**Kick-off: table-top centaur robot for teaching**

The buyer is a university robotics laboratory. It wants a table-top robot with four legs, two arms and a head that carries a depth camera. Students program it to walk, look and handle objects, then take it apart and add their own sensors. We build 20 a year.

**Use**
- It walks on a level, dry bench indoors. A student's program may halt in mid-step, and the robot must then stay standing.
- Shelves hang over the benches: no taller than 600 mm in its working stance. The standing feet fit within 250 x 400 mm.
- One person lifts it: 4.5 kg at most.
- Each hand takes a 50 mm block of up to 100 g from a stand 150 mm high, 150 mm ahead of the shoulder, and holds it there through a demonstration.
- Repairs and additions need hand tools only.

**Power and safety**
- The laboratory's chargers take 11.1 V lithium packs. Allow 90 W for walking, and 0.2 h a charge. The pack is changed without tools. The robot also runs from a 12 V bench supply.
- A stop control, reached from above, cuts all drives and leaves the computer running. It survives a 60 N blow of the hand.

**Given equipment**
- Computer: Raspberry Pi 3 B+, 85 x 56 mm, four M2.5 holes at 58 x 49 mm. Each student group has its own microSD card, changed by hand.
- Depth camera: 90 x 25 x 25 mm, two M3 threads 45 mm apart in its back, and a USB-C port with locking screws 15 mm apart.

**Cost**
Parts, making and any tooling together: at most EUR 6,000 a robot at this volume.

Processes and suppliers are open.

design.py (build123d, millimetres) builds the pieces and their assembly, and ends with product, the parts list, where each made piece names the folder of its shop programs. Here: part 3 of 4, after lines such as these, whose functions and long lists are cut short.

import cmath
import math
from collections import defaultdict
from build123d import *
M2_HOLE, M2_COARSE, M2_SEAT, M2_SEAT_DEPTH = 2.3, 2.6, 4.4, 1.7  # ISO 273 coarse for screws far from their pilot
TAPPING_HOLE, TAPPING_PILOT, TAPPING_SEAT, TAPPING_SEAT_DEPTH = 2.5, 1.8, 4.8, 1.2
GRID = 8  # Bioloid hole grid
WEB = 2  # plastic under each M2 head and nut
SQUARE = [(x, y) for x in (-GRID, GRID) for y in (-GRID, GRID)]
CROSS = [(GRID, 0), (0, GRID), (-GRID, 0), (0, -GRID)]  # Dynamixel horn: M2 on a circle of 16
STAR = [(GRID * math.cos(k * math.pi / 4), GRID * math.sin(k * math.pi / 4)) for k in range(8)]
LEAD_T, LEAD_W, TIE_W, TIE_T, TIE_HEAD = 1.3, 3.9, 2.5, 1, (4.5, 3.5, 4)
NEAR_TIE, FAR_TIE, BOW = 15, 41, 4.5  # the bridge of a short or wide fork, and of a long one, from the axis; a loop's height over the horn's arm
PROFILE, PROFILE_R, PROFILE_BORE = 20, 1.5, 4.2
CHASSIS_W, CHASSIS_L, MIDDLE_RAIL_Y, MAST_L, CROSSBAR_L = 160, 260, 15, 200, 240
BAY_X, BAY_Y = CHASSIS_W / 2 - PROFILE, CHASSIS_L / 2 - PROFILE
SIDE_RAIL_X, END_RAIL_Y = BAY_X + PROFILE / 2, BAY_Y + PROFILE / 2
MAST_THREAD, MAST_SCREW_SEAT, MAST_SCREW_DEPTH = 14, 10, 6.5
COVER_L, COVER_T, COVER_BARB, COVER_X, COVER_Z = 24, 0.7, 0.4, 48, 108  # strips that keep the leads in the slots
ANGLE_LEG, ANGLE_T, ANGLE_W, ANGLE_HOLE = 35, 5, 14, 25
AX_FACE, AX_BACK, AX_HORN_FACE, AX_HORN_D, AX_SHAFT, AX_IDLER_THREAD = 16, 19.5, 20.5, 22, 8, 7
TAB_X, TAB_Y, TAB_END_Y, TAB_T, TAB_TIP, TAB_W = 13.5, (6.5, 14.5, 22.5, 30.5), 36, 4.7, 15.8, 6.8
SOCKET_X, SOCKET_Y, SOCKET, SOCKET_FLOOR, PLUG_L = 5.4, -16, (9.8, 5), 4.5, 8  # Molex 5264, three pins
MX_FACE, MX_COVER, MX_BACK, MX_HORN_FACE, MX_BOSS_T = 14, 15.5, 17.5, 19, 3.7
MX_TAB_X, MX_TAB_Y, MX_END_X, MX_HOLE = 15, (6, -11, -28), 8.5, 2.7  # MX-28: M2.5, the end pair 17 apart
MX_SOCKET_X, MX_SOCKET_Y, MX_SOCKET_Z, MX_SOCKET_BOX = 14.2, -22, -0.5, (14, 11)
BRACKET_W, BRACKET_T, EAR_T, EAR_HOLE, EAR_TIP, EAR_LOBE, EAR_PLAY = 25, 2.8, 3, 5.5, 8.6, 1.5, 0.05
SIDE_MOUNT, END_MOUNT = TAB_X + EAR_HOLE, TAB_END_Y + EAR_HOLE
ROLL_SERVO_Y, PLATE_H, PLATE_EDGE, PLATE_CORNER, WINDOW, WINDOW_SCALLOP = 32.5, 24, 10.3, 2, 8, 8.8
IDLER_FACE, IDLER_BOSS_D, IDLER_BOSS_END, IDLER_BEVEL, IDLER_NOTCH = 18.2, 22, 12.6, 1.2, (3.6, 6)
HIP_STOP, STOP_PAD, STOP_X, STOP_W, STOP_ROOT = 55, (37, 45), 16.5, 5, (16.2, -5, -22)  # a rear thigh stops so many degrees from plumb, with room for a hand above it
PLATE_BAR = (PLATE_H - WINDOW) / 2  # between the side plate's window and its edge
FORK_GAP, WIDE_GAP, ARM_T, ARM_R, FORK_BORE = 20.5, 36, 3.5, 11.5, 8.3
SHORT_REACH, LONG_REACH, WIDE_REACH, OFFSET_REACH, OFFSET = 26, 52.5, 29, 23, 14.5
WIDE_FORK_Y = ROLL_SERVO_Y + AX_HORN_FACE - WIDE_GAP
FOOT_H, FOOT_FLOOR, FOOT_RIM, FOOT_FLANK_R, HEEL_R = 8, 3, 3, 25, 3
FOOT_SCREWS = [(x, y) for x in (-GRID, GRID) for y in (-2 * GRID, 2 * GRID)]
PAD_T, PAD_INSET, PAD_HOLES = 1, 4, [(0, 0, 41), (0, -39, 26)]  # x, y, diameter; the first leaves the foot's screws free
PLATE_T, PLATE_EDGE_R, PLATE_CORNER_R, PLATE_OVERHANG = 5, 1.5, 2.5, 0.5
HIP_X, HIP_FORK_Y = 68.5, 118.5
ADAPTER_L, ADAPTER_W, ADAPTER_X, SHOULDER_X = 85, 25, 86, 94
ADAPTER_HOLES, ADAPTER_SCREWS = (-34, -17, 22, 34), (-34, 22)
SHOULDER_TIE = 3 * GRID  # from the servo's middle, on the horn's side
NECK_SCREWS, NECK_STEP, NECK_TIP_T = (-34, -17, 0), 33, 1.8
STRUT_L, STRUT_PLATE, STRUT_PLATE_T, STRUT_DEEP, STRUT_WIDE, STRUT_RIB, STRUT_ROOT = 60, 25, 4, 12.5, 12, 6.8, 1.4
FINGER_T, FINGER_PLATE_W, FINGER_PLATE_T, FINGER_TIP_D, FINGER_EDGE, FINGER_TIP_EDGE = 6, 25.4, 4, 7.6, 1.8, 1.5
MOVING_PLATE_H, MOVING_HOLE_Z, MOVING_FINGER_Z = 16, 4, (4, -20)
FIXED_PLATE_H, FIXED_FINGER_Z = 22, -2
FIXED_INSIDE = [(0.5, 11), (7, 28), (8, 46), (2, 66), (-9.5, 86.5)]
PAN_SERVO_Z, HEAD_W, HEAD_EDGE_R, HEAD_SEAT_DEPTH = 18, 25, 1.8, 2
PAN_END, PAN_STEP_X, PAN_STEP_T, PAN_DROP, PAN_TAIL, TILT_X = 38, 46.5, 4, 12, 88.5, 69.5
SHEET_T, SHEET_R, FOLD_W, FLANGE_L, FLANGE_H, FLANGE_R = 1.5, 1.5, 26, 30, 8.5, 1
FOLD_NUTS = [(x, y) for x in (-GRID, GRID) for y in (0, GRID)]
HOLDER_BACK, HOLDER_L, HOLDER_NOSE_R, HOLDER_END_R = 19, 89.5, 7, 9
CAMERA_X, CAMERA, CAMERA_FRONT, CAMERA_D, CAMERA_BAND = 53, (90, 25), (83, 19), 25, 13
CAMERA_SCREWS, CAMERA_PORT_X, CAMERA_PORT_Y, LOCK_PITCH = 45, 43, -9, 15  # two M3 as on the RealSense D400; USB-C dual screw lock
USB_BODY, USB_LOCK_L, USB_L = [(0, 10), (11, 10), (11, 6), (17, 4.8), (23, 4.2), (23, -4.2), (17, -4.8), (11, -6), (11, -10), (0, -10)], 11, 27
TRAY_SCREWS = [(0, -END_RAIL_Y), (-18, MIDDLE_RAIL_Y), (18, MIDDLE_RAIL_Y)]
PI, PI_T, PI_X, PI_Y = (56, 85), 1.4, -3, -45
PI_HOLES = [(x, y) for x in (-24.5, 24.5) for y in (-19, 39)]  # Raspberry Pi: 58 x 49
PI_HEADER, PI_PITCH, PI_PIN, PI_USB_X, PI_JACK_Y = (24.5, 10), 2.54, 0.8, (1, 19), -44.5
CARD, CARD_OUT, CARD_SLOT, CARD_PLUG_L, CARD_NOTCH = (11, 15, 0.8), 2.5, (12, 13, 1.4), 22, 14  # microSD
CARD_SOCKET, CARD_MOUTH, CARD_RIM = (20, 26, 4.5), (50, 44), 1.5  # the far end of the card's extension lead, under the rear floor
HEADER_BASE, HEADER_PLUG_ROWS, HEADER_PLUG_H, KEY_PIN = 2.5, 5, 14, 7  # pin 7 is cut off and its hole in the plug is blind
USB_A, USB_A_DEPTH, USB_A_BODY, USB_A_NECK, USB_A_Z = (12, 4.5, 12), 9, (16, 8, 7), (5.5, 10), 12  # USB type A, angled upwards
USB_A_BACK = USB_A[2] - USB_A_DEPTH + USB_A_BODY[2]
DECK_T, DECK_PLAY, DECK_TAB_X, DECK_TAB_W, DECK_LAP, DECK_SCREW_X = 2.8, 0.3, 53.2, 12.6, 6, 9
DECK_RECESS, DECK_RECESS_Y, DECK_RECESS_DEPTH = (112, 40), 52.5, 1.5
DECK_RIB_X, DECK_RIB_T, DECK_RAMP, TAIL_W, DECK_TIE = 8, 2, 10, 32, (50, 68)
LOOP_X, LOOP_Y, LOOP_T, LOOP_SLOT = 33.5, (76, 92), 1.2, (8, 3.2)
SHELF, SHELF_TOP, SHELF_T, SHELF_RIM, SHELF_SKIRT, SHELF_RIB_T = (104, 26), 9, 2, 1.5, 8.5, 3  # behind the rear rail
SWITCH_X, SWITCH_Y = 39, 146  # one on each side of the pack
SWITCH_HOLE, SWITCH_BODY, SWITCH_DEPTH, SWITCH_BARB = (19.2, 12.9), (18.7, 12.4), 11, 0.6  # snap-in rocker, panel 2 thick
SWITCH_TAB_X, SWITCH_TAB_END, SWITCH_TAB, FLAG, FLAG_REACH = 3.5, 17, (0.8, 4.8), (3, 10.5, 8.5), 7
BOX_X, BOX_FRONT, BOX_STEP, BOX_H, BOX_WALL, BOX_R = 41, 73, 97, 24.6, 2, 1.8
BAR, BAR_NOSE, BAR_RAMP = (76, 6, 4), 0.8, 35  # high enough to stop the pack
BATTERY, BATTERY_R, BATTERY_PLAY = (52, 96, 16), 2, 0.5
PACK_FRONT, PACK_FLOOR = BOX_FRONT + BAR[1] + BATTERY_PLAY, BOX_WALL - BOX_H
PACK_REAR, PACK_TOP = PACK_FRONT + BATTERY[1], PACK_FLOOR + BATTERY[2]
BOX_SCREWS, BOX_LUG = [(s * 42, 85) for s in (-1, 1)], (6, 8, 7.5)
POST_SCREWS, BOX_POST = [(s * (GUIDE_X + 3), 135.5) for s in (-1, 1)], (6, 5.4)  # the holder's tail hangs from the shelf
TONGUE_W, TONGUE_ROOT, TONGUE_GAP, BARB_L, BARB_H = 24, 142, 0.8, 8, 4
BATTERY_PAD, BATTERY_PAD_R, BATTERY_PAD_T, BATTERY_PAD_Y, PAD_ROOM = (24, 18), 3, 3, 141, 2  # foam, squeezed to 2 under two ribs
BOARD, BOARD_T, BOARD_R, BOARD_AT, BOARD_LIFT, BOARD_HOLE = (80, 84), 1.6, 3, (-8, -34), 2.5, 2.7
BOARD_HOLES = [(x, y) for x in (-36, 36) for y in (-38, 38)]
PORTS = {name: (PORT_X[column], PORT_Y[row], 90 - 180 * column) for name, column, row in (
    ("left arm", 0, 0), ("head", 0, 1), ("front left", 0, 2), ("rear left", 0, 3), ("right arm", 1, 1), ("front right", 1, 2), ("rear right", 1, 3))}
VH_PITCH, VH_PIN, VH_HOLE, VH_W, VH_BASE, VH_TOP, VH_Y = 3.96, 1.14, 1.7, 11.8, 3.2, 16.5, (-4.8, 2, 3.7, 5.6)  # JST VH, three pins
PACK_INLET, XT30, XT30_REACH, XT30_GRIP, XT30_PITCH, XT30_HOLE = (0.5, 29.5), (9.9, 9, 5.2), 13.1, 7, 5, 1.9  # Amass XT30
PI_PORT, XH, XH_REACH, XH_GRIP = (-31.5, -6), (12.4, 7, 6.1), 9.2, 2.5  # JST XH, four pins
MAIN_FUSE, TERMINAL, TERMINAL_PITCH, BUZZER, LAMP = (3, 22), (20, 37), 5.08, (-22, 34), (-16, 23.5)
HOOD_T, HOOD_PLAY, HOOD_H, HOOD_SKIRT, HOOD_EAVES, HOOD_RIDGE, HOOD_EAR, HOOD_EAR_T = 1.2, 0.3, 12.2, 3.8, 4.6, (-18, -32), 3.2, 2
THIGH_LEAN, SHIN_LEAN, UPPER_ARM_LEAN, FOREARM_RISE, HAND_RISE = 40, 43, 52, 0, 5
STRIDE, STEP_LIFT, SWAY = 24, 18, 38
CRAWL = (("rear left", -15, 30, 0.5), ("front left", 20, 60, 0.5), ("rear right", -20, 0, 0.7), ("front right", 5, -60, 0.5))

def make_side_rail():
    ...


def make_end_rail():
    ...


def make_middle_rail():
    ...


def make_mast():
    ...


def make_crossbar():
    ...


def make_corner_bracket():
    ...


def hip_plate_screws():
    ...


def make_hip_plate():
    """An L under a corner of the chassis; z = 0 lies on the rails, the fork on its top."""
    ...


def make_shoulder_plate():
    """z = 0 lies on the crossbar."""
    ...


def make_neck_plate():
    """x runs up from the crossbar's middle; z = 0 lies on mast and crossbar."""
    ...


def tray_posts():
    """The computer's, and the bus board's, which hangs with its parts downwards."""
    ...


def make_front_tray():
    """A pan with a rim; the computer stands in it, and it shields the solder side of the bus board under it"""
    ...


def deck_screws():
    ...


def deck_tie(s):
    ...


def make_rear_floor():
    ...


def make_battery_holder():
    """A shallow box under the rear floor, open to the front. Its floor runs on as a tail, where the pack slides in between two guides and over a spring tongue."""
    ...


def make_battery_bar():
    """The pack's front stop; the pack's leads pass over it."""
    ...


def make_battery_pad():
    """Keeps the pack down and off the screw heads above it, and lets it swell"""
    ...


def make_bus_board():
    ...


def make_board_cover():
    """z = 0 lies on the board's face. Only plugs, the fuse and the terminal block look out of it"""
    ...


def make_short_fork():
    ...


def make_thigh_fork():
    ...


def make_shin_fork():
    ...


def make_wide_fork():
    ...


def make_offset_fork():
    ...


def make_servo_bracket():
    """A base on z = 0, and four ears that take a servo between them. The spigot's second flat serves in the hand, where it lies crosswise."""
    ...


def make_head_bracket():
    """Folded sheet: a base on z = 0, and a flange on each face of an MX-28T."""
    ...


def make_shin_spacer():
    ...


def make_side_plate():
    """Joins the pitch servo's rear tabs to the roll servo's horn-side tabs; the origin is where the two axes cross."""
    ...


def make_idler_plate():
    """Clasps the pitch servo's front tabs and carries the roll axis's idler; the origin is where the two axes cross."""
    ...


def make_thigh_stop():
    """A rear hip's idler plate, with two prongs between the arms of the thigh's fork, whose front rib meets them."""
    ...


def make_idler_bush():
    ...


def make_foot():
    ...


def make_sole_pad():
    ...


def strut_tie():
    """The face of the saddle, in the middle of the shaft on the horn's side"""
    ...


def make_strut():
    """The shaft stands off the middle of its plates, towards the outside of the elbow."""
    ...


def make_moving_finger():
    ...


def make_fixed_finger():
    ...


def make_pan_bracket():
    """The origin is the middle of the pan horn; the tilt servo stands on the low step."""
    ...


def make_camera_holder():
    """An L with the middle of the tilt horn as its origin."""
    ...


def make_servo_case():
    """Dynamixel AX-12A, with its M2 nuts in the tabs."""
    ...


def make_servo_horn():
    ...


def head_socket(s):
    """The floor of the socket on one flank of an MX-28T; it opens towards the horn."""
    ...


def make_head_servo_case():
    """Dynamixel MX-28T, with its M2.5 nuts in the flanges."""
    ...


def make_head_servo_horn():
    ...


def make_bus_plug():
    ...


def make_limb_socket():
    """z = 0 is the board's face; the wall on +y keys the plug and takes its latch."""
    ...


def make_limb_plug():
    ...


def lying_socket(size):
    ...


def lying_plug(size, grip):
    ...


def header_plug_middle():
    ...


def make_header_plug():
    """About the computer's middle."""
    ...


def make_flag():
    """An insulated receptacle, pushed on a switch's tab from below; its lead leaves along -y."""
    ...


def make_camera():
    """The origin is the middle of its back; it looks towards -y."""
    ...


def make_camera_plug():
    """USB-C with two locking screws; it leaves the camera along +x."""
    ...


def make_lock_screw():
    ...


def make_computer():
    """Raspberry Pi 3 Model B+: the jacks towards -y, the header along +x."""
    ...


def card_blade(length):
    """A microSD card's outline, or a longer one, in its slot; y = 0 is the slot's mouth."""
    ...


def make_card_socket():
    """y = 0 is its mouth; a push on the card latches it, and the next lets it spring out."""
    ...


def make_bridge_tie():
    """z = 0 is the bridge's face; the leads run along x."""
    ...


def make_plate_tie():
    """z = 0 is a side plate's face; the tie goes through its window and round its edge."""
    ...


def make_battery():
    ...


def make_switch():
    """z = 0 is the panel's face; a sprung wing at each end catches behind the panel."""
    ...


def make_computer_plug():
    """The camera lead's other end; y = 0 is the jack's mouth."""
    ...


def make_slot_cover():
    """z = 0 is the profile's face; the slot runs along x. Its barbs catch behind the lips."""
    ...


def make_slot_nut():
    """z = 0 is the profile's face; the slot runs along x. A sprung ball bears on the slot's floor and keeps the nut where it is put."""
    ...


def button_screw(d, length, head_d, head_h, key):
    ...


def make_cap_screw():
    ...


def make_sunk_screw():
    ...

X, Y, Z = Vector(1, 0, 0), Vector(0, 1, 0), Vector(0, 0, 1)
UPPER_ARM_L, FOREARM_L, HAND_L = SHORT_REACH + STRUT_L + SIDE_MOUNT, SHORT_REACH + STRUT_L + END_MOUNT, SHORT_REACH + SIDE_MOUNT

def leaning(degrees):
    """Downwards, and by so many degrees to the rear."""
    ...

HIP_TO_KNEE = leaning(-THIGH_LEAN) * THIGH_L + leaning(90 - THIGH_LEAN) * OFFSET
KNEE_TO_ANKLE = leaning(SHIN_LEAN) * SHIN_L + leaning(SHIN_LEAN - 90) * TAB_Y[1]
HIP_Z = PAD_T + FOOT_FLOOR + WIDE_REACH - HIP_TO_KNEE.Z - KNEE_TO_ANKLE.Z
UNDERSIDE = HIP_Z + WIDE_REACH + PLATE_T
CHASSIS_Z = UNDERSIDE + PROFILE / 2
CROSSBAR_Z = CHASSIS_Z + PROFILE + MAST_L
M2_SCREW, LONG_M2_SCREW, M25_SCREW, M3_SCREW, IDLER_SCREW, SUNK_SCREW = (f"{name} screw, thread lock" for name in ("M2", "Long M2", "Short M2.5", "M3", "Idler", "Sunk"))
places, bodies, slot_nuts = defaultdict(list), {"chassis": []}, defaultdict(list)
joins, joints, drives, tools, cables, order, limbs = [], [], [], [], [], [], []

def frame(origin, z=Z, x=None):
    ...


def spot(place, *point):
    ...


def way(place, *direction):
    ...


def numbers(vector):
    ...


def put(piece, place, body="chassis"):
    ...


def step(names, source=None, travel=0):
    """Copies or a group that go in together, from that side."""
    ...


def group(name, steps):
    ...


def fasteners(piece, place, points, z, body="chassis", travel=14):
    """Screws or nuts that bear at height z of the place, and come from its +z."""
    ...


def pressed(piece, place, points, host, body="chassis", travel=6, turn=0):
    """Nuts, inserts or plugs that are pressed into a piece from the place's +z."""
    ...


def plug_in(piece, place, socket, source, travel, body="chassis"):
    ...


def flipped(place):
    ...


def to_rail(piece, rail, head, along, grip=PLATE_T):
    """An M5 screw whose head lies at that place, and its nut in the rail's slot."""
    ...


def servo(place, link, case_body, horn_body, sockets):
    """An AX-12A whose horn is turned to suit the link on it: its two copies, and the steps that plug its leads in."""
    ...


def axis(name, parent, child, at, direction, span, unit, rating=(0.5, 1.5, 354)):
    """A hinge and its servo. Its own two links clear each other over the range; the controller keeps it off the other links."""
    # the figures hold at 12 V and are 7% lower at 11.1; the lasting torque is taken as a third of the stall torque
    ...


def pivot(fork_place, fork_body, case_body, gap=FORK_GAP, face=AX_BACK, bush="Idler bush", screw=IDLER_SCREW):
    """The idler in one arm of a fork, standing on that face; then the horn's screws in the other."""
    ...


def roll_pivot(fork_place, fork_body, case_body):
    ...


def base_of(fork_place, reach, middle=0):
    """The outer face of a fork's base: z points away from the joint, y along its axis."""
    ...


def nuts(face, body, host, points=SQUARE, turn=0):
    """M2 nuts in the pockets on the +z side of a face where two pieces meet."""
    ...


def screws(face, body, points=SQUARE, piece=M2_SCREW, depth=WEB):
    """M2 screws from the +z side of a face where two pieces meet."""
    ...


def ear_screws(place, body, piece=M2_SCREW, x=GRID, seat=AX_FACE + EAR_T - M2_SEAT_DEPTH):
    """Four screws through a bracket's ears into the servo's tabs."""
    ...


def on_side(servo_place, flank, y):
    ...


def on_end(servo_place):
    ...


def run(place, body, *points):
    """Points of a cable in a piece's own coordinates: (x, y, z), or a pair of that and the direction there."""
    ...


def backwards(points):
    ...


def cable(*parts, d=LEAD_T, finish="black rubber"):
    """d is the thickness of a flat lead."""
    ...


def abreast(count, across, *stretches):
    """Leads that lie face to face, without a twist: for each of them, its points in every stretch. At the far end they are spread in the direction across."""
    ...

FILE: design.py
def tie(place, host, body, piece="Bridge tie"):
    """A cable tie on a piece; gives the leads' way through it"""
    name = put(piece, place, body)
    joins.append([name, host, "tie"])
    order.append({"put": [name], "in_place": "tied"})
    return run(place, body, ((0, 0, LEAD_W / 2), (1, 0, 0)))


def over_horn(fork_place, host, body, bridge, heading, gap=FORK_GAP):
    """Across a joint, in a bow over its axis, where turning takes up no length; then to the tie on the fork's arm."""
    outside = fork_place * Pos(0, 0, gap + ARM_T)
    return run(outside, body, ((0, 0, BOW), heading)) + tie(outside * Pos(bridge, 0), host, body)


def from_socket(place, body, s, *points):
    return run(place, body, ((s * SOCKET_X, SOCKET_Y, -SOCKET_FLOOR - PLUG_L), (0, 0, -1)), *points)


def by_groove(place, body, s):
    """Out of a socket, and down the groove between the two pads on the servo's back; one lead lies flat in it, below the pads."""
    return from_socket(place, body, s, ((s * 1.3, -21, -18.4), (-s * 0.6, -0.85, -0.2)), ((0, -26.5, -18.2), (0, -1, 0.1)), ((0, -31.8, -18), (0, -1, 0)))


def by_flank(place, body, s):
    """Out of a socket, and sideways over a bracket's ear."""
    return from_socket(place, body, s, ((s * 13.5, SOCKET_Y - 1, -21), (s, -0.2, 0)))


def by_pad(place, body, s):
    """Out of a socket and over the pad behind it, away from the fork."""
    return from_socket(place, body, s, ((s * SOCKET_X, -25, -20.6), (0, -1, 0)))


UNDER = Pos(0, 0, UNDERSIDE)
PI_PLACE = UNDER * Pos(PI_X, PI_Y)
USB_PLACE = PI_PLACE * Pos(PI_USB_X[0], PI_JACK_Y, PI_T + USB_A_Z)
CARD_PLACE = PI_PLACE * Pos(0, PI[1] / 2, -CARD_SLOT[2] / 2)
BOARD_PLACE = frame((*BOARD_AT, UNDERSIDE - PLATE_T - BOARD_LIFT), -Z, -X)
BOARD_FACE = BOARD_PLACE * Pos(0, 0, BOARD_T)
PACK_MOUTH = BOARD_FACE * Pos(PACK_INLET[0], PACK_INLET[1] + XT30_REACH)

SUPPLY_MOUTH = BOARD_FACE * Pos(PI_PORT[0] - XH_REACH, PI_PORT[1]) * Rot(0, 0, 90)
sockets, hosts = {}, {}


def port_place(name):
    x, y, turn = PORTS[name]
    return BOARD_FACE * Pos(x, y) * Rot(0, 0, turn)


def port_plug(name):
    return plug_in("Limb plug", port_place(name), sockets[name], (0, 0, 1), 12)


def from_port(name, heading):
    """Out of a port of the bus board, and off under the chassis in that direction."""
    top, along, reach = spot(port_place(name), 0, 0, VH_TOP), Vector(heading).normalized(), 7
    return [("chassis", top, -Z), ("chassis", top + (along - Z) * reach, along)]


def rear_floor(floor):
    """The floor with both switches in its shelf, and their leads to the terminal block."""
    steps = [step(floor)]
    for piece, s, d in (("Stop switch", -1, 2.4), ("Main switch", 1, 1.6)):
        place = UNDER * Pos(s * SWITCH_X, SWITCH_Y, SHELF_TOP)
        switch = put(piece, place)
        joins.append([switch, floor, "snap"])
        steps.append(step(switch, Z, 22))
        for tab in (-1, 1):
            flag = place * Pos(tab * SWITCH_TAB_X, 0, -SWITCH_DEPTH)
            steps.append(plug_in("Switch receptacle", flag, switch, (0, 0, -1), 8))
            start = spot(BOARD_FACE, TERMINAL[0] - (s + tab / 2) * TERMINAL_PITCH, TERMINAL[1] + 4.6, 4)
            x, lane = start.X, s * LOOP_X + tab * LOOP_SLOT[0] / 4
            cable([("chassis", start, Y)], run(UNDER, "chassis", (x, 22, -10.5), ((x + lane) / 2, 45, -7), *[((lane, y, -LOOP_SLOT[1] / 2), (0, 1, 0)) for y in (LOOP_Y[0] - 4, LOOP_Y[1] + 2)],
                                               ((lane + s, 110, -7.5), (s * 0.1, 1, -0.1))), run(flag, "chassis", ((0, -FLAG_REACH, 2.5 - FLAG[2]), (0, 1, 0))), d=d, finish="red rubber")
    return group("rear floor", steps)


def front_tray():
    tray, (pi_posts, _) = put("Front tray", UNDER), tray_posts()
    return group("front tray", [step(tray), pressed("M2.5 insert", UNDER, pi_posts, tray), pressed("M2.5 insert", BOARD_PLACE, BOARD_HOLES, tray)])


def fit_card(floor):
    """The computer's card stands in an extension lead, whose socket opens to the left between the legs: it is changed by hand"""
    mouth = UNDER * Pos(*CARD_MOUTH, DECK_RECESS_DEPTH - CARD_SOCKET[2] / 2) * Rot(0, 0, -90)
    socket = put("Card socket", mouth)
    joins.append([socket, floor, "glue"])
    cable(run(CARD_PLACE, "chassis", ((0, CARD_OUT - CARD[1] + CARD_PLUG_L, 0), (0, 1, 0)), ((0, 38, 0), (0, 1, 0))),
          run(mouth, "chassis", ((0, -44, 0), (0, 1, 0)), ((0, -CARD_SOCKET[1], 0), (0, 1, 0))), d=0.3)
    return [step(socket, -Z, 8), plug_in("Memory card", mouth, socket, (0, 1, 0), CARD[1])]


def fit_electronics():
    """The computer from above, the bus board and its cover from below, and the lead between them."""
    computer, board = put("Computer", PI_PLACE), put("Bus board", BOARD_PLACE)
    sockets.update({name: put("Limb socket", port_place(name)) for name in PORTS}, pack=put("Pack socket", PACK_MOUTH), supply=put("Supply socket", SUPPLY_MOUTH))
    joins.extend([socket, board, "solder"] for socket in sockets.values())
    cable(run(SUPPLY_MOUTH, "chassis", ((0, XH_GRIP, XH[2] / 2), (0, 1, 0))), run(UNDER, "chassis", ((42, -40, -5), (0, 0, 1)), (40, -36, 10), (33, -27, 22), (24, -19, 25)),
          run(PI_PLACE, "chassis", ((*header_plug_middle(), PI_T + HEADER_BASE + HEADER_PLUG_H), (0, 0, -1))), d=1.5)
    with_lead = group("computer", [step(computer), plug_in("Card plug", CARD_PLACE, computer, (0, 1, 0), CARD[1])])
    return [{"put": [with_lead], "path": [[0, -4, 0], [0, 0, 40]]}, fasteners(M25_SCREW, PI_PLACE, PI_HOLES, PI_T, travel=25),
            plug_in("Computer plug", USB_PLACE, computer, (0, -1, 0), USB_A_DEPTH + 1), plug_in("Header plug", PI_PLACE, computer, (0, 0, 1), 10),
            step(group("bus board", [step(board), step(list(sockets.values()), -Z, 5)]), -Z, 25), step(put("Board cover", BOARD_FACE), -Z, 25),
            fasteners("M2.5 screw", BOARD_FACE, BOARD_HOLES, HOOD_EAR_T), plug_in("Supply plug", SUPPLY_MOUTH, sockets["supply"], (0, 1, 0), 8)]


def build_frame():
    """Rails, mast, crossbar and their plates; gives the neck plate's place and screws, and the rails."""
    mid, mast_y = CHASSIS_Z, -END_RAIL_Y
    rails = {"middle": put("Middle rail", frame((0, MIDDLE_RAIL_Y, mid), X, Y)), "front": put("End rail", frame((0, -END_RAIL_Y, mid), X, -Y)),
             "rear": put("End rail", frame((0, END_RAIL_Y, mid), X, Y)), 1: put("Side rail", frame((SIDE_RAIL_X, 0, mid), Y, X)),
             -1: put("Side rail", frame((-SIDE_RAIL_X, 0, mid), Y, -X)), "mast": put("Mast", frame((0, mast_y, mid + (PROFILE + MAST_L) / 2), Z, X)),
             "crossbar": put("Crossbar", frame((0, mast_y, CROSSBAR_Z), X, Z))}
    fitted, later = defaultdict(list), defaultdict(list)

    def corner(origin, first, second, first_rail, second_rail):
        """A bracket whose legs point along first and second; it is screwed to the first rail beforehand."""
        place = frame(origin, first.cross(second), first)
        name = put("Corner bracket", place)
        fitted[first_rail] += [step(name, second, 20), to_rail("Cap screw", first_rail, place * frame((ANGLE_HOLE, ANGLE_T, 0), Y, X), first)]
        later[second_rail].append(to_rail("Cap screw", second_rail, place * frame((ANGLE_T, ANGLE_HOLE, 0), X, Y), second))

    for s in (-1, 1):
        for rail, y, inward in (("front", -BAY_Y, 1), ("middle", MIDDLE_RAIL_Y - PROFILE / 2, -1), ("middle", MIDDLE_RAIL_Y + PROFILE / 2, 1), ("rear", BAY_Y, -1)):
            corner((s * BAY_X, y, mid), X * -s, Y * inward, rail, s)
        corner((s * PROFILE / 2, mast_y, mid + PROFILE / 2), Z, X * s, "mast", "front")

    # the four screws that close the frame face their partners: a ball-ended driver reaches them over the left rail, 7 degrees off their axes
    steps = [step("@left rail"), step("@middle rail", -X, 40), step("@front rail", -X, 40), step("@rear rail", -X, 40), *later[1],
             step("@right rail", -X, 40), *later[-1]]

    # trays and what they carry
    hosts["floor"] = put("Rear floor", UNDER)
    steps += [step(front_tray(), -Z, 30), step(rear_floor(hosts["floor"]), -Z, 25)]
    for x, y in TRAY_SCREWS + deck_screws():
        steps.append(to_rail(SUNK_SCREW, {-END_RAIL_Y: "front", MIDDLE_RAIL_Y: "middle", END_RAIL_Y: "rear"}[y], UNDER * frame((x, y, -PLATE_T), -Z, X), X))
    steps += fit_electronics() + fit_card(hosts["floor"])

    # mast and crossbar
    steps += [step("@mast", Z, 30), *later["front"], step("@crossbar", Z, 20),
              fasteners("Mast screw", Pos(0, mast_y, CROSSBAR_Z), [(0, 0)], PROFILE / 2 - MAST_SCREW_DEPTH, travel=35)]
    neck = frame((0, -BAY_Y, CROSSBAR_Z), Y, Z)
    neck_screws = [to_rail(SUNK_SCREW, "mast" if x else "crossbar", neck * Pos(x, 0, PLATE_T), Z if x else X) for x in NECK_SCREWS]
    for s in (-1, 1):
        place = frame((s * ADAPTER_X, mast_y, CROSSBAR_Z - PROFILE / 2), -Z, X * s)
        plate = hosts["shoulder", s] = put("Shoulder plate", place)
        steps += [step(group(f"shoulder plate {s + 2}", [step(plate), pressed("M2 insert", place * Pos(SHOULDER_X - ADAPTER_X, 0, PLATE_T), SQUARE, plate)]), -Z, 10),
                  *[to_rail(SUNK_SCREW, "crossbar", place * Pos(x, 0, PLATE_T), X) for x in ADAPTER_SCREWS]]
    for number, (sx, sy) in enumerate([(1, -1), (-1, -1), (1, 1), (-1, 1)], 1):
        place = frame((sx * CHASSIS_W / 2, sy * CHASSIS_L / 2, UNDERSIDE), -Z, X * -sx if sx != sy else Y * -sy)
        plate, face = put("Hip plate", place), UNDER * Pos(sx * HIP_X, sy * HIP_FORK_Y, -PLATE_T) * Rot(0, 180, 0)
        steps.append(step(group(f"hip plate {number}", [step(plate), pressed("M2 insert", face, hip_screws(sy), plate)]), -Z, 10))
        for x, y in hip_plate_screws():
            head = place * Pos(x, y, PLATE_T)
            beside = abs(abs(head.position.X) - SIDE_RAIL_X) < 1
            steps.append(to_rail(SUNK_SCREW, sx if beside else "front" if sy < 0 else "rear", head, Y if beside else X))

    # each rail takes its slot nuts from the nearer end, the innermost first
    titles = {"middle": "middle rail", "front": "front rail", "rear": "rear rail", 1: "left rail", -1: "right rail", "mast": "mast", "crossbar": "crossbar"}
    for key, rail in rails.items():
        piece, _, number = rail.rpartition("-")
        place = places[piece][int(number) - 1]
        along, half = way(place, 0, 0, 1), {"Middle rail": BAY_X, "End rail": CHASSIS_W / 2, "Side rail": CHASSIS_L / 2, "Mast": MAST_L / 2, "Crossbar": CROSSBAR_L / 2}[piece]
        spots = sorted(((places["Slot nut"][int(nut.rpartition("-")[2]) - 1].position - place.position).dot(along), nut) for nut in slot_nuts[key])
        group(titles[key], [step(rail), *[step(nut, along * (1 if far >= 0 else -1), round(half - abs(far) + 8)) for far, nut in sorted(spots, key=lambda n: abs(n[0]))], *fitted[key]])
    order.extend(steps)
    return neck, neck_screws, rails


def close_slots(rails):
    """Strips over the leads in the mast's rear and right slots, and in the crossbar's rear slot."""
    for rail, place in (("mast", UNDER * frame((0, -BAY_Y, COVER_Z), Y, Z)), ("mast", UNDER * frame((-PROFILE / 2, -END_RAIL_Y, COVER_Z), -X, Z)),
                        *[("crossbar", frame((s * COVER_X, -BAY_Y, CROSSBAR_Z), Y, X)) for s in (-1, 1)]):
        cover = put("Slot cover", place)
        joins.append([cover, rails[rail], "snap"])
        order.append(step(cover, way(place, 0, 0, 1), 6))


def fit_battery():
    """The first pack goes in with the holder. To change it: unplug it, press the tongue down, draw it out to the rear, and slide the next in until the barb rises behind it."""
    holder, bar = put("Battery holder", UNDER), put("Battery bar", UNDER * Pos(0, BOX_FRONT + BAR[1] / 2, PACK_FLOOR))
    pack, pad = put("Battery", UNDER * Pos(0, (PACK_FRONT + PACK_REAR) / 2, PACK_FLOOR)), put("Battery pad", UNDER * Pos(0, BATTERY_PAD_Y, PACK_TOP))
    joins.extend([[bar, holder, "glue"], [pad, pack, "glue"]])
    half, dip = (TONGUE_W + TONGUE_GAP) / 2, BARB_H + BATTERY_PLAY
    limbs.append({"name": "battery latch", "of": holder, "box": [[-half, TONGUE_ROOT, -BOX_H - 1], [half, PACK_REAR + BARB_L + 2, PACK_FLOOR + dip]],
                  "at": numbers(spot(UNDER, 0, TONGUE_ROOT, PACK_FLOOR - BOX_WALL / 2)), "axis": [-1, 0, 0], "range": [0, round(math.degrees(math.asin(dip / (PACK_REAR - TONGUE_ROOT))), 1)]})
    loaded = group("battery holder", [step(holder), step(bar, Z, 5), step(pack, Z, 35), step(pad, Z, 5)])
    order.extend([{"put": [loaded], "path": [[0, 0, -12], [0, 110, 0]]}, fasteners("Tapping screw", UNDER, BOX_SCREWS, DECK_T - TAPPING_SEAT_DEPTH),
                  fasteners("Tapping screw", UNDER, POST_SCREWS, SHELF_TOP), plug_in("Pack plug", PACK_MOUTH, sockets["pack"], (0, 1, 0), 9)])
    for s, colour in ((-1, "red rubber"), (1, "black rubber")):
        end = spot(PACK_MOUTH, s * XT30_PITCH / 2, XT30_GRIP, XT30[2] / 2)
        cable(run(UNDER, "chassis", ((end.X, PACK_FRONT, -13), (0, -1, 0)), ((end.X + 14, 48, -14), (0, -1, 0))), [("chassis", end, -Y)], d=2.4, finish=colour)


def hip_screws(sy):
    """In plan, from the middle of a hip fork: its outermost row under the corner plate, and the one 32 further in."""
    return [(x, sy * y) for x in (-GRID, GRID) for y in (GRID, -3 * GRID)]


def in_block(at, up, body, *points):
    """Points of a cable about the crossing of a hip's axes; an ankle's are the same upside down."""
    return [(body, at + Vector(p.X, p.Y, up * p.Z), None if d is None else Vector(d.X, d.Y, up * d.Z)) for _, p, d in run(Pos(), body, *points)]


def block(name, at, up, pitch_link, pitch_body, roll_link, roll_body):
    """Two servos with crossed axes, between an idler plate and two side plates; both horns face -x or +y. A short lead joins the two."""
    place = Pos(at) * Rot(0, 90 - up * 90, 0)
    pitch, roll = frame(at, -X, Y * -up), frame(at + Y * ROLL_SERVO_Y, Y, X * -up)
    pitch_unit, pitch_plugs = servo(pitch, pitch_link, name, pitch_body, [-up])
    roll_unit, roll_plugs = servo(roll, roll_link, name, roll_body, [-1, 1])
    depths, seat, idler = (-TAB_Y[0], -TAB_Y[2]), AX_FACE + EAR_T - M2_SEAT_DEPTH, put("Thigh stop" if up > 0 and name.startswith("rear") else "Idler plate", place, name)
    steps = [step(idler), pressed("M3 insert", place * frame((0, -IDLER_FACE, 0), -Y, X), [(0, 0)], idler, name), step(pitch_unit, Y, 30), *pitch_plugs,
             step(group(f"{name} roll servo", [step(roll_unit), *roll_plugs]), Y, 20)]
    for s in (1, -1):
        plate = hosts[name, s * up] = put("Side plate", place * Pos(0, 0, -TAB_Y[1]) * Rot(0, 90 - s * 90, 0) * Pos(0, 0, TAB_Y[1]), name)
        steps += [step(plate, way(place, s, 0, 0), 15),
                  fasteners(M2_SCREW, place * frame((0, 0, 0), X * s, Z), [(z, y) for z in depths for y in (-TAB_X, TAB_X)], seat, name, 9),
                  fasteners(M2_SCREW, place * frame((s * TAB_X, ROLL_SERVO_Y, 0), Y, Z), [(z, 0) for z in depths], seat, name, 9)]
    cable(by_groove(roll, name, -up), in_block(at, up, name, ((0, 8.8, -37.3), (0, -1, 0)), ((8, 0, -37.3), (1, 0, 0)), ((12.4, 0, -37.4), (1, 0, 0))), backwards(by_groove(pitch, name, -up)))
    return group(name, steps), pitch_unit, roll_unit


def plate_tie(name, at, up):
    """On the block's side plate under the pitch horn, round the bar beside its window."""
    return tie(frame(at + Vector(-AX_FACE - EAR_T, ROLL_SERVO_Y, up * (PLATE_H / 2 - TAB_Y[1] - PLATE_BAR / 2)), -X, Y * -up), hosts[name, -1], name, "Plate tie")


def into_block(name, at, up):
    """Down the gap between the two servos, to the roll servo's other socket."""
    return in_block(at, up, name, ((-16, 16.2, 5), (1, -0.55, 0)), ((-10.4, 14.4, -1), (0, 0, -1)), ((-10.4, 14.4, -6), (0, 0, -1)), ((-8.3, 14.7, -12.2), (0.55, 0.1, -0.85)),
                    ((-SOCKET_X, ROLL_SERVO_Y - SOCKET_FLOOR - PLUG_L, SOCKET_Y), (0, 1, 0)))


def build_leg(name, sx, sy):
    hip_block, thigh, shin, ankle_block, foot = (f"{name} {part}" for part in ("hip block", "thigh", "shin", "ankle block", "foot"))
    hip = Vector(sx * HIP_X, sy * HIP_FORK_Y - WIDE_FORK_Y, HIP_Z)
    knee = hip + HIP_TO_KNEE
    ankle = knee + KNEE_TO_ANKLE
    hip_fork, foot_fork = frame(hip + Y * WIDE_FORK_Y, Y, Z), frame(ankle + Y * WIDE_FORK_Y, Y, -Z)
    thigh_fork, knee_fork, shin_fork = frame(hip, -X, leaning(-THIGH_LEAN)), frame(knee, -X, -leaning(-THIGH_LEAN)), frame(ankle, -X, -leaning(SHIN_LEAN))
    knee_servo = frame(knee, -X, -leaning(SHIN_LEAN))
    knee_bracket = on_side(knee_servo, -1, TAB_Y[1])

    hip_group, hip_pitch_unit, hip_roll_unit = block(hip_block, hip, 1, thigh_fork, thigh, hip_fork, "chassis")
    hanger = put("Wide fork", hip_fork)
    steps = [step(hanger, -Z, 15), screws(Pos(hip_fork.position + Z * WIDE_REACH) * Rot(0, 180, 0), "chassis", hip_screws(sy)),
             step(hip_group, -Z, 45), *roll_pivot(hip_fork, "chassis", hip_block)]

    seam, upper = base_of(thigh_fork, LONG_REACH), put("Thigh fork", thigh_fork, thigh)
    steps += [step(group(thigh, [step(upper), nuts(flipped(seam), thigh, upper, turn=30), step(put("Knee fork", knee_fork, thigh), way(seam, 0, 0, 1), 10),
                                 screws(seam, thigh)]), way(seam, 0, 0, 1), 60), *pivot(thigh_fork, thigh, hip_block)]

    seam, lower = base_of(shin_fork, LONG_REACH), put("Shin fork", shin_fork, shin)
    outward = way(seam, 0, 0, 1)
    knee_unit, knee_plugs = servo(knee_servo, knee_fork, shin, thigh, [-1])
    steps += [step(group(shin, [step(lower), nuts(flipped(seam), shin, lower, turn=30), step(put("Shin spacer", seam, shin), outward, 10), step(put("Knee bracket", knee_bracket, shin), outward, 10),
                                screws(knee_bracket, shin, piece=LONG_M2_SCREW), step(knee_unit, outward, 20), *ear_screws(knee_bracket, shin), *knee_plugs]),
                   leaning(-THIGH_LEAN), 45), *pivot(knee_fork, thigh, shin)]

    ankle_group, ankle_pitch_unit, ankle_roll_unit = block(ankle_block, ankle, -1, shin_fork, shin, foot_fork, foot)
    steps += [step(ankle_group, -outward, 60), *pivot(shin_fork, shin, ankle_block)]

    sole = Pos(foot_fork.position.X, foot_fork.position.Y, PAD_T)
    tray, pad, host = put("Foot", sole, foot), put("Sole pad", sole * Pos(0, 0, -PAD_T), foot), put("Wide fork", foot_fork, foot)
    joins.append([pad, tray, "glue"])
    steps += [step(group(foot, [step(host), nuts(sole * Pos(0, 0, FOOT_FLOOR), foot, host, FOOT_SCREWS, 30), step(tray, -Z, 15),
                                screws(flipped(sole), foot, FOOT_SCREWS, depth=-M2_SEAT_DEPTH), step(pad, -Z, 5)]), -Z, 35), *roll_pivot(foot_fork, foot, ankle_block), port_plug(name)]
    order.extend(steps)

    # thigh and shin each lean from 30 degrees backwards, where the fork's base comes to the roll servo, to 90 forwards; a rear thigh to a degree before its stop
    bend = THIGH_LEAN + SHIN_LEAN
    axis(f"{name} hip roll", "chassis", hip_block, hip, Y, (-30, 30), hip_roll_unit)
    axis(f"{name} hip pitch", hip_block, thigh, hip, X, (THIGH_LEAN - (HIP_STOP - 1 if sy > 0 else 90), THIGH_LEAN + 30), hip_pitch_unit)
    axis(f"{name} knee", thigh, shin, knee, X, (-bend, 120 - bend), knee_unit)
    axis(f"{name} ankle pitch", shin, ankle_block, ankle, X, (SHIN_LEAN - 90, SHIN_LEAN + 30), ankle_pitch_unit)
    axis(f"{name} ankle roll", ankle_block, foot, ankle, Y, (-30, 30), ankle_roll_unit)

    # three leads leave the port: for the hip's two servos, for the knee, and for the ankle's two. They run outside the forks, on the horns' side, and are tied before and after each joint
    if sy < 0:
        lane = from_port(name, (1, -0.25)) + run(UNDER, "chassis", (30, -52, -29)) if sx > 0 else from_port(name, (-0.8, -0.6))
        lane += run(UNDER, "chassis", (sx * 56, -58, -21), (sx * 63, -64.5, -11.5), (sx * 67.5, -73, -10))
    else:
        lane = (from_port(name, (1, 0.55) if sx > 0 else (0, 1)) + run(UNDER, "chassis", (sx * 32 - 10, -5, -29), (sx * 39, 22, -19), (sx * 47, 46, -8.5))
                + tie(UNDER * deck_tie(sx).location, hosts["floor"], "chassis")
                + run(UNDER, "chassis", *[((sx * DECK_TIE[0], y, -7.3), (0, 1, 0)) for y in (86, 142)], (sx * 55, 159, -6), (sx * 64, 163.5, -8)))
    to_hip = lane + backwards(over_horn(hip_fork, hanger, "chassis", NEAR_TIE, (1, 0.45, 0), WIDE_GAP)) + in_block(hip, 1, hip_block, (-14, 60.5, -8), (-23.5, 50, -7)) + plate_tie(hip_block, hip, 1)
    to_knee = (in_block(hip, 1, hip_block, (-26.5, 21.5, -3), (-28.5, 10, 3)) + over_horn(thigh_fork, upper, thigh, FAR_TIE, (1, 0.4, 0))
               + run(knee_fork, thigh, (15, -12, 28), ((0, 0, FORK_GAP + ARM_T + BOW), (-1, 0.7, 0))))
    across_ankle = over_horn(shin_fork, lower, shin, FAR_TIE, (1, -0.4, 0))
    to_knee += run(shin_fork, shin, (58, 8, 28)) + backwards(across_ankle[1:])
    to_ankle = backwards(across_ankle[:1]) + in_block(ankle, -1, ankle_block, (-28.5, 10, 3), (-26.5, 21.5, -3)) + plate_tie(ankle_block, ankle, -1)
    first, second, third = abreast(3, X, to_hip, to_knee, to_ankle)
    cable(first[0], in_block(hip, 1, hip_block, (-21.5, 25.5, -4), (-20.3, 20.8, 2.5)), into_block(hip_block, hip, 1))
    cable(*third[:2], run(shin_fork, shin, (34, -5, 26.5), (33, -14, 25.5), (40, -17, 12), (47, -16, -10), (50, -14.5, -22), (54, -7, -25.5)), backwards(by_flank(knee_servo, shin, -1)))
    cable(*second, in_block(ankle, -1, ankle_block, (-20.5, 40, -2.5), (-19, 39, 4.5), (-19.5, 29, 7), (-20, 20, 5.5)), into_block(ankle_block, ankle, -1))


def up_the_mast(port, x, depth):
    """From a port, round the front of the tray and up the mast's rear slot, so deep in it."""
    lane, y = x * 1.6 - 19, -BAY_Y - depth
    return from_port(port, (lane - port_place(port).position.X, -25)) + run(UNDER, "chassis", (lane, -92, -27), ((lane, -107, -8), (0, 0, 1)), ((lane, -107, 18), (0, 0, 1)), (x * 1.6, -106.5, 52), (x * 0.6, -108.5, 63),
                                                                            ((x, y, 80), (0, 0, 1)), ((x, y, 140), (0, 0, 1)), ((x * 0.6, -107, 160), (0, 0.2, 1)))

def build_arm(name, sx):
    upper, forearm, hand, claw = (f"{name} {part}" for part in ("upper arm", "forearm", "hand", "claw"))
    shoulder = Vector(sx * SHOULDER_X, -END_RAIL_Y, CROSSBAR_Z - PROFILE / 2 - PLATE_T - END_MOUNT)
    shoulder_servo, shoulder_fork = frame(shoulder, -X, Y), frame(shoulder, -X, leaning(UPPER_ARM_LEAN))
    elbow_servo = shoulder_fork * Pos(UPPER_ARM_L, TAB_Y[2], 0)
    elbow_fork = frame(elbow_servo.position, -X, leaning(-90 - FOREARM_RISE))
    wrist_servo = elbow_fork * Pos(FOREARM_L, 0, 0) * Rot(0, 0, -90)
    wrist_fork = frame(wrist_servo.position, -X, leaning(-90 - HAND_RISE))
    claw_servo = wrist_fork * frame((HAND_L, 0, -TAB_Y[2]), -Y, -X)
    claw_fork = claw_servo * Rot(0, 0, 90)

    top = on_end(shoulder_servo) * Rot(0, 0, 90 + sx * 90)
    shoulder_unit, plugs = servo(shoulder_servo, shoulder_fork, "chassis", upper, [-1, 1])
    steps = [step(put("Servo bracket", top), -Z, 10), screws(top, "chassis"), step(shoulder_unit, -Z, 20), *ear_screws(top, "chassis"), *plugs]

    units = []
    for body, parent, child, fork_place, next_servo, end, next_fork, used in (
            (upper, "chassis", forearm, shoulder_fork, elbow_servo, on_side(elbow_servo, -1, TAB_Y[2]), elbow_fork, [-1]),
            (forearm, upper, hand, elbow_fork, wrist_servo, on_end(wrist_servo) * Rot(0, 0, 180), wrist_fork, [-1, 1])):
        seam = base_of(fork_place, SHORT_REACH)
        outward = way(seam, 0, 0, 1)
        unit, plugs = servo(next_servo, next_fork, body, child, used)
        units.append(unit)
        strut, host = hosts[body] = put("Strut", seam * Pos(0, 0, STRUT_L / 2), body), put("Short fork", fork_place, body)
        link = group(body, [step(strut), nuts(seam, body, strut), nuts(flipped(seam * Pos(0, 0, STRUT_L)), body, strut),
                            step(host, -outward, 10), screws(flipped(seam), body), step(put("Servo bracket", end, body), outward, 10), screws(end, body),
                            step(unit, outward, 20), *ear_screws(end, body), *plugs])
        steps += [step(link, outward, 40), *pivot(fork_place, body, parent)]

    seam, flank, end = base_of(wrist_fork, SHORT_REACH), on_side(claw_servo, 1, TAB_Y[2]), on_end(claw_servo)
    outward = way(seam, 0, 0, 1)
    claw_unit, plugs = servo(claw_servo, claw_fork, hand, claw, [1])
    fixed_place = claw_servo * frame((0, -END_MOUNT, -FIXED_FINGER_Z), -Z, -Y)
    fixed, face, row = put("Fixed finger", fixed_place, hand), fixed_place * frame((0, 0, GRID - FIXED_FINGER_Z), X, Y), [(y, 0) for y in (-GRID, 0, GRID)]
    thumb = group(f"{name} fixed finger", [step(fixed), nuts(face, hand, fixed, row, 30), step(put("Servo bracket", end, hand), way(end, 0, 0, 1), 10), screws(flipped(face), hand, row)])
    palm = put("Short fork", wrist_fork, hand)
    steps += [step(group(hand, [step(palm), nuts(flipped(seam), hand, palm, CROSS, 30), step(put("Servo bracket", flank, hand), outward, 10), screws(flank, hand, CROSS),
                                step(claw_unit, outward, 20), *ear_screws(flank, hand), step(thumb, way(end, 0, 0, -1), 15), *ear_screws(end, hand), *plugs]), outward, 40),
              *pivot(wrist_fork, hand, forearm)]

    parts, row = [step(put("Claw fork", claw_fork, claw))], row[::2]
    for z in MOVING_FINGER_Z:
        place = claw_fork * frame((OFFSET_REACH, -OFFSET, -z), -Z, X)
        face, host = place * frame((0, 0, MOVING_HOLE_Z), X, Y), put("Moving finger", place, claw)
        parts += [step(host, way(place, 1, 0, 0), 10), nuts(face, claw, host, row, 30), screws(flipped(face), claw, row)]
    steps += [step(group(claw, parts), way(claw_fork, 1, 0, 0), 40), *pivot(claw_fork, claw, hand), port_plug(f"{name} arm")]
    order.extend(steps)

    # each pitch range ends 4 degrees before its fork meets the servo or the strut
    bend = UPPER_ARM_LEAN + 90 + FOREARM_RISE
    axis(f"{name} shoulder", "chassis", upper, shoulder, X, (-105 - UPPER_ARM_LEAN, 105 - UPPER_ARM_LEAN), shoulder_unit)
    axis(f"{name} elbow", upper, forearm, elbow_servo.position, X, (bend - 169, bend + 15), units[0])
    axis(f"{name} wrist", forearm, hand, wrist_servo.position, X, (HAND_RISE - FOREARM_RISE - 105, HAND_RISE - FOREARM_RISE + 105), units[1])
    # shut, the claw holds what is 32 across or more
    axis(f"{name} grip", hand, claw, claw_servo.position, way(claw_servo, 0, 0, 1), (0, 110), claw_unit)
    tools.append({"on": fixed, "at": numbers(spot(fixed_place, *FIXED_INSIDE[2], FINGER_T / 2)), "payload_kg": 0.1})

    # two leads leave the port: one for the shoulder, and on from there to the elbow; one for the wrist, and on from there to the claw. They cross the joints as in a leg
    def down_link(body, fork_place, heading):
        strut, host = hosts[body]
        return (over_horn(fork_place, host, body, NEAR_TIE, heading) + run(fork_place, body, (27, -1, 24), (42, -3, 14.5))
                + tie(base_of(fork_place, SHORT_REACH) * Pos(0, 0, STRUT_L / 2) * strut_tie().location, strut, body))

    behind, plate = Pos(0, -BAY_Y, CROSSBAR_Z), shoulder_servo * frame((GRID, -END_MOUNT, SHOULDER_TIE), Y, -X)
    first, second = abreast(2, Z, up_the_mast(f"{name} arm", sx * 2, 3.6) + run(behind, "chassis", (sx * 12, 3.5, -50), (sx * 18, 3, -16), (sx * 22, 2, -2.5), ((sx * 34, -3.6, 0), (sx, 0, 0)), ((sx * 60, -3.6, 0), (sx, 0, 0)), ((sx * 71, 2, 0), (sx, 0.7, 0))))
    drops = {1: ([(96, 6, -5), (115, 4, -14), (116, -3, -22)], [(76, 9, -5), (73, 10, -14)]), -1: ([(-76, 7, -7), (-73, 4, -18), (-73, -3, -23)], [(-100, 7, -3), (-116, 9, -11)])}[sx]
    cable(*first, run(behind, "chassis", *drops[0]), backwards(by_pad(shoulder_servo, "chassis", 1)))
    to_elbow = tie(plate, hosts["shoulder", sx], "chassis") + run(shoulder_servo, "chassis", (-4, -35, 27), (-7, -19, 29.5)) + down_link(upper, shoulder_fork, (1, 0.3, 0))
    to_wrist = run(elbow_servo, upper, (-26, -23, 23), (-8, -15, 29)) + down_link(forearm, elbow_fork, (1, -0.5, 0))
    near, far = abreast(2, way(elbow_fork, 0, 1, 0), to_elbow, to_wrist)
    cable(*second, run(behind, "chassis", *drops[1]), *far, run(elbow_fork, forearm, (67, 2, 9.5), (76, 9, -3), (83, 7, -18)), backwards(by_pad(wrist_servo, forearm, -1)))
    cable(by_pad(shoulder_servo, "chassis", -1), run(shoulder_servo, "chassis", (0, -33, -22.5), (14, -35, -19), (20, -36, 0), (19, -38.5, 19)), near[0],
          run(shoulder_fork, upper, (66, -9, 9), (74, -13, -3), (80, -4, -18)), backwards(by_flank(elbow_servo, upper, -1)))
    cable(by_pad(wrist_servo, forearm, 1), run(elbow_fork, forearm, (84, -6, -19), (62, -11, -8), (47, -12, 4), (48, -6, 11.5)), near[1][-1:], run(wrist_servo, forearm, (0, -46, 22), (-5, -20, 29)),
          over_horn(wrist_fork, palm, hand, NEAR_TIE, (1, 0, 0)), run(wrist_fork, hand, (25, 6, 26), (29, 17, 20), (35, 21.5, 10)), backwards(by_pad(claw_servo, hand, 1)))


def head_plug(place, case, body, s):
    """The step that plugs a lead into one side of an MX-28T: in from the side, then down into its socket."""
    plug = plug_in("Bus plug", place * head_socket(s).location, case, (0, 0, 1), PLUG_L, body)
    return {"put": plug["put"], "path": [numbers(way(place, 0, 0, PLUG_L + 0.5)), numbers(way(place, s * 12, 0, 0))]}


def head_bracket(name, place, unit, body):
    """An MX-28T in its bracket, whose clinch nuts take four screws from outside."""
    bracket = put("Head bracket", place, body)
    return group(name, [step(bracket), pressed("Clinch nut", place * Pos(0, 0, SHEET_T), FOLD_NUTS, bracket, body), step(unit, way(place, 0, 0, 1), 20),
                        *ear_screws(place, body, M25_SCREW, MX_END_X, MX_FACE + EAR_PLAY + SHEET_T)])


def head_screws(place, body):
    return fasteners(M25_SCREW, flipped(place), [(x, -y) for x, y in FOLD_NUTS], PLATE_T - HEAD_SEAT_DEPTH, body, 10)


def from_head_socket(place, body, s):
    return run(place, body, ((s * MX_SOCKET_X, MX_SOCKET_Y, MX_SOCKET_Z), (0, 0, 1)), ((s * (MX_SOCKET_X + 5.5), MX_SOCKET_Y, MX_SOCKET_Z + 5.5), (s, 0, 0)))


def build_head(neck, neck_screws):
    pan_servo = frame((0, -BAY_Y - END_MOUNT, CROSSBAR_Z + PROFILE / 2 + PAN_SERVO_Z), Z, -X)
    pan = Pos(spot(pan_servo, 0, 0, MX_HORN_FACE))
    tilt_servo = pan * frame((-TILT_X, 0, PLATE_T - PAN_DROP + END_MOUNT), X, Y)
    holder = Pos(spot(tilt_servo, 0, 0, MX_HORN_FACE))
    camera_place = holder * Pos(CAMERA_X, HOLDER_BACK, 0)
    plug_place = camera_place * Pos(CAMERA_PORT_X, CAMERA_PORT_Y, 0)
    pan_unit = [put("Head servo case", pan_servo), put("Head servo horn", pan_servo, "neck")]
    tilt_unit = [put("Head servo case", tilt_servo, "neck"), put("Head servo horn", tilt_servo, "head")]
    rear, foot, seat, camera = on_end(pan_servo), on_end(tilt_servo), PLATE_T - HEAD_SEAT_DEPTH, put("Camera", camera_place, "head")
    order.extend([step(put("Neck plate", neck), Y, 20), *neck_screws, step(head_bracket("pan servo", rear, pan_unit, "chassis"), -Y, 20), head_screws(rear, "chassis"),
                  *[head_plug(pan_servo, pan_unit[0], "chassis", s) for s in (-1, 1)], port_plug("head")])
    bracket = group("pan bracket", [step(put("Pan bracket", pan, "neck")), step(head_bracket("tilt servo", foot, tilt_unit, "neck"), Z, 15), head_screws(foot, "neck"),
                                    head_plug(tilt_servo, tilt_unit[0], "neck", 1)])
    order.extend([step(bracket, Z, 10), fasteners(M2_SCREW, pan, STAR, seat, "neck"),
                  step(put("Camera holder", holder, "head"), X, 10), fasteners(M2_SCREW, holder * frame((0, 0, 0), X, Y), STAR, seat, "head"),
                  step(camera, -Y, 20), fasteners(M3_SCREW, camera_place * frame((0, 0, 0), Y, X), [(s * CAMERA_SCREWS / 2, 0) for s in (-1, 1)], PLATE_T - WEB, "head"),
                  step(put("Camera plug", plug_place, "head"), X, 12), fasteners("Lock screw", plug_place * frame((0, 0, 0), X, Z), [(s * LOCK_PITCH / 2, 0) for s in (-1, 1)], USB_LOCK_L, "head", 20)])
    rating = (0.8, 2.5, 330)
    axis("head pan", "chassis", "neck", pan.position, Z, (-120, 120), pan_unit, rating)
    axis("head tilt", "neck", "head", holder.position, X, (-90, 90), tilt_unit, rating)

    # the leads to the tilt servo and the camera hang in loops behind the mast, long enough for pan and tilt
    behind = Pos(0, -BAY_Y, CROSSBAR_Z)
    cable(up_the_mast("head", 0, 1.2), run(behind, "chassis", (1, 7, -46), (11, 7.5, 2), (21, 2, 17), ((27, -11.5, 31), (0, -1, 0.4))), backwards(from_head_socket(pan_servo, "chassis", -1)))
    cable(from_head_socket(pan_servo, "chassis", 1), run(behind, "chassis", ((-27, -11.5, 31), (-0.1, 1, -0.4)), (-32, 8, 15), (-50, 26, 14)), run(behind, "neck", (-70, 22, 34), (-67, -4, 56)),
          backwards(from_head_socket(tilt_servo, "neck", 1)))
    # the camera's lead stays behind the holder's swing, drops at the head's middle and passes under the tilt servo's sweep
    cable(run(plug_place, "head", ((USB_L, 0, 0), (1, 0, 0))),
          run(plug_place, "neck", ((USB_L + 17, 16, -1), (0, 1, 0)), ((USB_L, 32, -2), (-1, 0, 0)), ((-14, 29, -4), (-1, 0, 0))), run(behind, "neck", ((10, 2, 56), (0, 0.5, -1))),
          run(behind, "chassis", (-16, 54, 6), (-44, 46, -20), (-30, 16, -62), (-14, -9, -80)),
          run(UNDER, "chassis", ((-5.9, -END_RAIL_Y, 124), (0, 0, -1)), ((-5.9, -END_RAIL_Y, 94), (0, 0, -1)), (-13, -118, 74), (-12, -107, 57), (-7, -98, 42)),
          run(USB_PLACE, "chassis", ((0, USB_A_BODY[2] / 2 - USB_A_BACK, USB_A_NECK[1]), (0, 0, -1))), d=3.2, finish="#8a8a88 rubber")


LEGS = {"front left": (1, -1), "front right": (-1, -1), "rear left": (1, 1), "rear right": (-1, 1)}
ARMS = {"left": 1, "right": -1}


def build_robot():
    neck, neck_screws, rails = build_frame()
    for name, (sx, sy) in LEGS.items():
        build_leg(name, sx, sy)
    for name, sx in ARMS.items():
        build_arm(name, sx)
    build_head(neck, neck_screws)
    close_slots(rails)
    fit_battery()


def copies(name, shape):
    return [Compound.cast(shape.wrapped.Moved(place.wrapped)) for place in places[name]]


def thread(d, pitch, start, end, male=False):
    return {"male": male, "d": d, "pitch": pitch, "from": list(start), "to": list(end)}


def made(folder, material, finish, **more):
    return {"folder": folder, "material": material, "finish": finish, **more}


def leg_pose(name, forward=0, left=0, lift=0):
    """Joint angles that move a level foot from where it stands."""
    thigh, shin = complex(HIP_TO_KNEE.Y, HIP_TO_KNEE.Z), complex(KNEE_TO_ANKLE.Y, KNEE_TO_ANKLE.Z)
    down = -(thigh + shin).imag - lift
    ankle = complex((thigh + shin).real - forward, -math.hypot(down, left))
    knee = math.acos((abs(ankle) ** 2 - abs(thigh) ** 2 - abs(shin) ** 2) / (2 * abs(thigh * shin))) - cmath.phase(shin / thigh)
    hip, roll = cmath.phase(ankle / (thigh + shin * cmath.exp(1j * knee))), -math.atan2(left, down)
    angles = {"hip roll": roll, "hip pitch": hip, "knee": knee, "ankle pitch": -hip - knee, "ankle roll": -roll}
    return {f"{name} {joint}": round(math.degrees(angle), 1) for joint, angle in angles.items()}


def arm_pose(shoulder, elbow, wrist, grip):
    return {f"{name} {joint}": angle for name in ARMS for joint, angle in (("shoulder", shoulder), ("elbow", elbow), ("wrist", wrist), ("grip", grip))}


def show():
    frames, ahead = [], dict.fromkeys(LEGS, 0)
    for swinging, shift, pan, seconds in CRAWL:
        # first the body moves over the other three feet, then the foot swings
        for swing, lift, time in ((0, 0, seconds), (STRIDE / 2, STEP_LIFT, 0.3), (STRIDE / 2, 0, 0.3)):
            ahead[swinging] += swing
            move = {"head pan": pan}
            for name in LEGS:
                move |= leg_pose(name, ahead[name] + shift, LEGS[swinging][0] * SWAY, lift if name == swinging else 0)
            frames.append({"move": move, "seconds": time})
    stand = {joint: 0 for name in LEGS for joint in leg_pose(name)}
    for arms, tilt, seconds in (((-40, 85, -40, 0), 35, 0.8), ((-40, 85, -40, 80), 35, 0.4), ((-35, 5, 35, 80), 0, 0.7), ((-40, 85, -40, 80), 35, 0.7), ((-40, 85, -40, 0), 35, 0.3), ((0, 0, 0, 0), 0, 0.6)):
        frames.append({"move": {**stand, **arm_pose(*arms), "head pan": 0, "head tilt": tilt}, "seconds": seconds})
    return frames


if __name__ == "__main__":
    build_robot()
    offset_fork, servo_bracket, bush, switch = make_offset_fork(), make_servo_bracket(), make_idler_bush(), make_switch()
    assembly = Compound(children=[
        *copies("Side rail", make_side_rail()),  # Side rail
        *copies("End rail", make_end_rail()),  # End rail
        *copies("Middle rail", make_middle_rail()),  # Middle rail
        *copies("Mast", make_mast()),  # Mast
        *copies("Crossbar", make_crossbar()),  # Crossbar
        *copies("Corner bracket", make_corner_bracket()),  # Corner bracket
        *copies("Hip plate", make_hip_plate()),  # Hip plate
        *copies("Shoulder plate", make_shoulder_plate()),  # Shoulder plate
        *copies("Neck plate", make_neck_plate()),  # Neck plate
        *copies("Front tray", make_front_tray()),  # Front tray
        *copies("Rear floor", make_rear_floor()),  # Rear floor
        *copies("Battery holder", make_battery_holder()),  # Battery holder
        *copies("Battery bar", make_battery_bar()),  # Battery bar
        *copies("Battery pad", make_battery_pad()),  # Battery pad
        *copies("Bus board", make_bus_board()),  # Bus board
        *copies("Board cover", make_board_cover()),  # Board cover
        *copies("Wide fork", make_wide_fork()),  # Wide fork
        *copies("Thigh fork", make_thigh_fork()),  # Thigh fork
        *copies("Shin fork", make_shin_fork()),  # Shin fork
        *copies("Knee fork", offset_fork),  # Knee fork
        *copies("Claw fork", offset_fork),  # Claw fork
        *copies("Short fork", make_short_fork()),  # Short fork
        *copies("Side plate", make_side_plate()),  # Side plate
        *copies("Idler plate", make_idler_plate()),  # Idler plate
        *copies("Thigh stop", make_thigh_stop()),  # Thigh stop
        *copies("Servo bracket", servo_bracket),  # Servo bracket
        *copies("Knee bracket", servo_bracket),  # Knee bracket
        *copies("Head bracket", make_head_bracket()),  # Head bracket
        *copies("Shin spacer", make_shin_spacer()),  # Shin spacer
        *copies("Idler bush", bush),  # Idler bush
        *copies("Roll bush", bush),  # Roll bush
        *copies("Foot", make_foot()),  # Foot
        *copies("Sole pad", make_sole_pad()),  # Sole pad
        *copies("Strut", make_strut()),  # Strut
        *copies("Moving finger", make_moving_finger()),  # Moving finger
        *copies("Fixed finger", make_fixed_finger()),  # Fixed finger
        *copies("Pan bracket", make_pan_bracket()),  # Pan bracket
        *copies("Camera holder", make_camera_holder()),  # Camera holder
        *copies("Servo case", make_servo_case()),  # Servo case
        *copies("Servo horn", make_servo_horn()),  # Servo horn
        *copies("Head servo case", make_head_servo_case()),  # Head servo case
        *copies("Head servo horn", make_head_servo_horn()),  # Head servo horn
        *copies("Bus plug", make_bus_plug()),  # Bus plug
        *copies("Limb socket", make_limb_socket()),  # Limb socket
        *copies("Limb plug", make_limb_plug()),  # Limb plug
        *copies("Pack socket", lying_socket(XT30)),  # Pack socket
        *copies("Pack plug", lying_plug(XT30, XT30_GRIP)),  # Pack plug
        *copies("Supply socket", lying_socket(XH)),  # Supply socket
        *copies("Supply plug", lying_plug(XH, XH_GRIP)),  # Supply plug
        *copies("Header plug", make_header_plug()),  # Header plug
        *copies("Camera", make_camera()),  # Camera
        *copies("Camera plug", make_camera_plug()),  # Camera plug
        *copies("Lock screw", make_lock_screw()),  # Lock screw
        *copies("Computer", make_computer()),  # Computer
        *copies("Computer plug", make_computer_plug()),  # Computer plug
        *copies("Card plug", card_blade(CARD_PLUG_L)),  # Card plug
        *copies("Card socket", make_card_socket()),  # Card socket
        *copies("Memory card", card_blade(CARD[1])),  # Memory card
        *copies("Slot cover", make_slot_cover()),  # Slot cover
        *copies("Bridge tie", make_bridge_tie()),  # Bridge tie
        *copies("Plate tie", make_plate_tie()),  # Plate tie
        *copies("Battery", make_battery()),  # Battery
        *copies("Main switch", switch),  # Main switch
        *copies("Stop switch", switch),  # Stop switch
        *copies("Switch receptacle", make_flag()),  # Switch receptacle
        *copies("Slot nut", make_slot_nut()),  # Slot nut
        *copies("Cap screw", make_cap_screw()),  # Cap screw
        *copies(SUNK_SCREW, make_sunk_screw()),  # Sunk screw, thread lock
        *copies("Mast screw", button_screw(5, 25, 9.5, 2.75, 3)),  # Mast screw
        *copies(IDLER_SCREW, button_screw(3, 8, 5.7, 1.65, 2)),  # Idler screw, thread lock
        *copies(M3_SCREW, button_screw(3, 6, 5.7, 1.65, 2)),  # M3 screw, thread lock
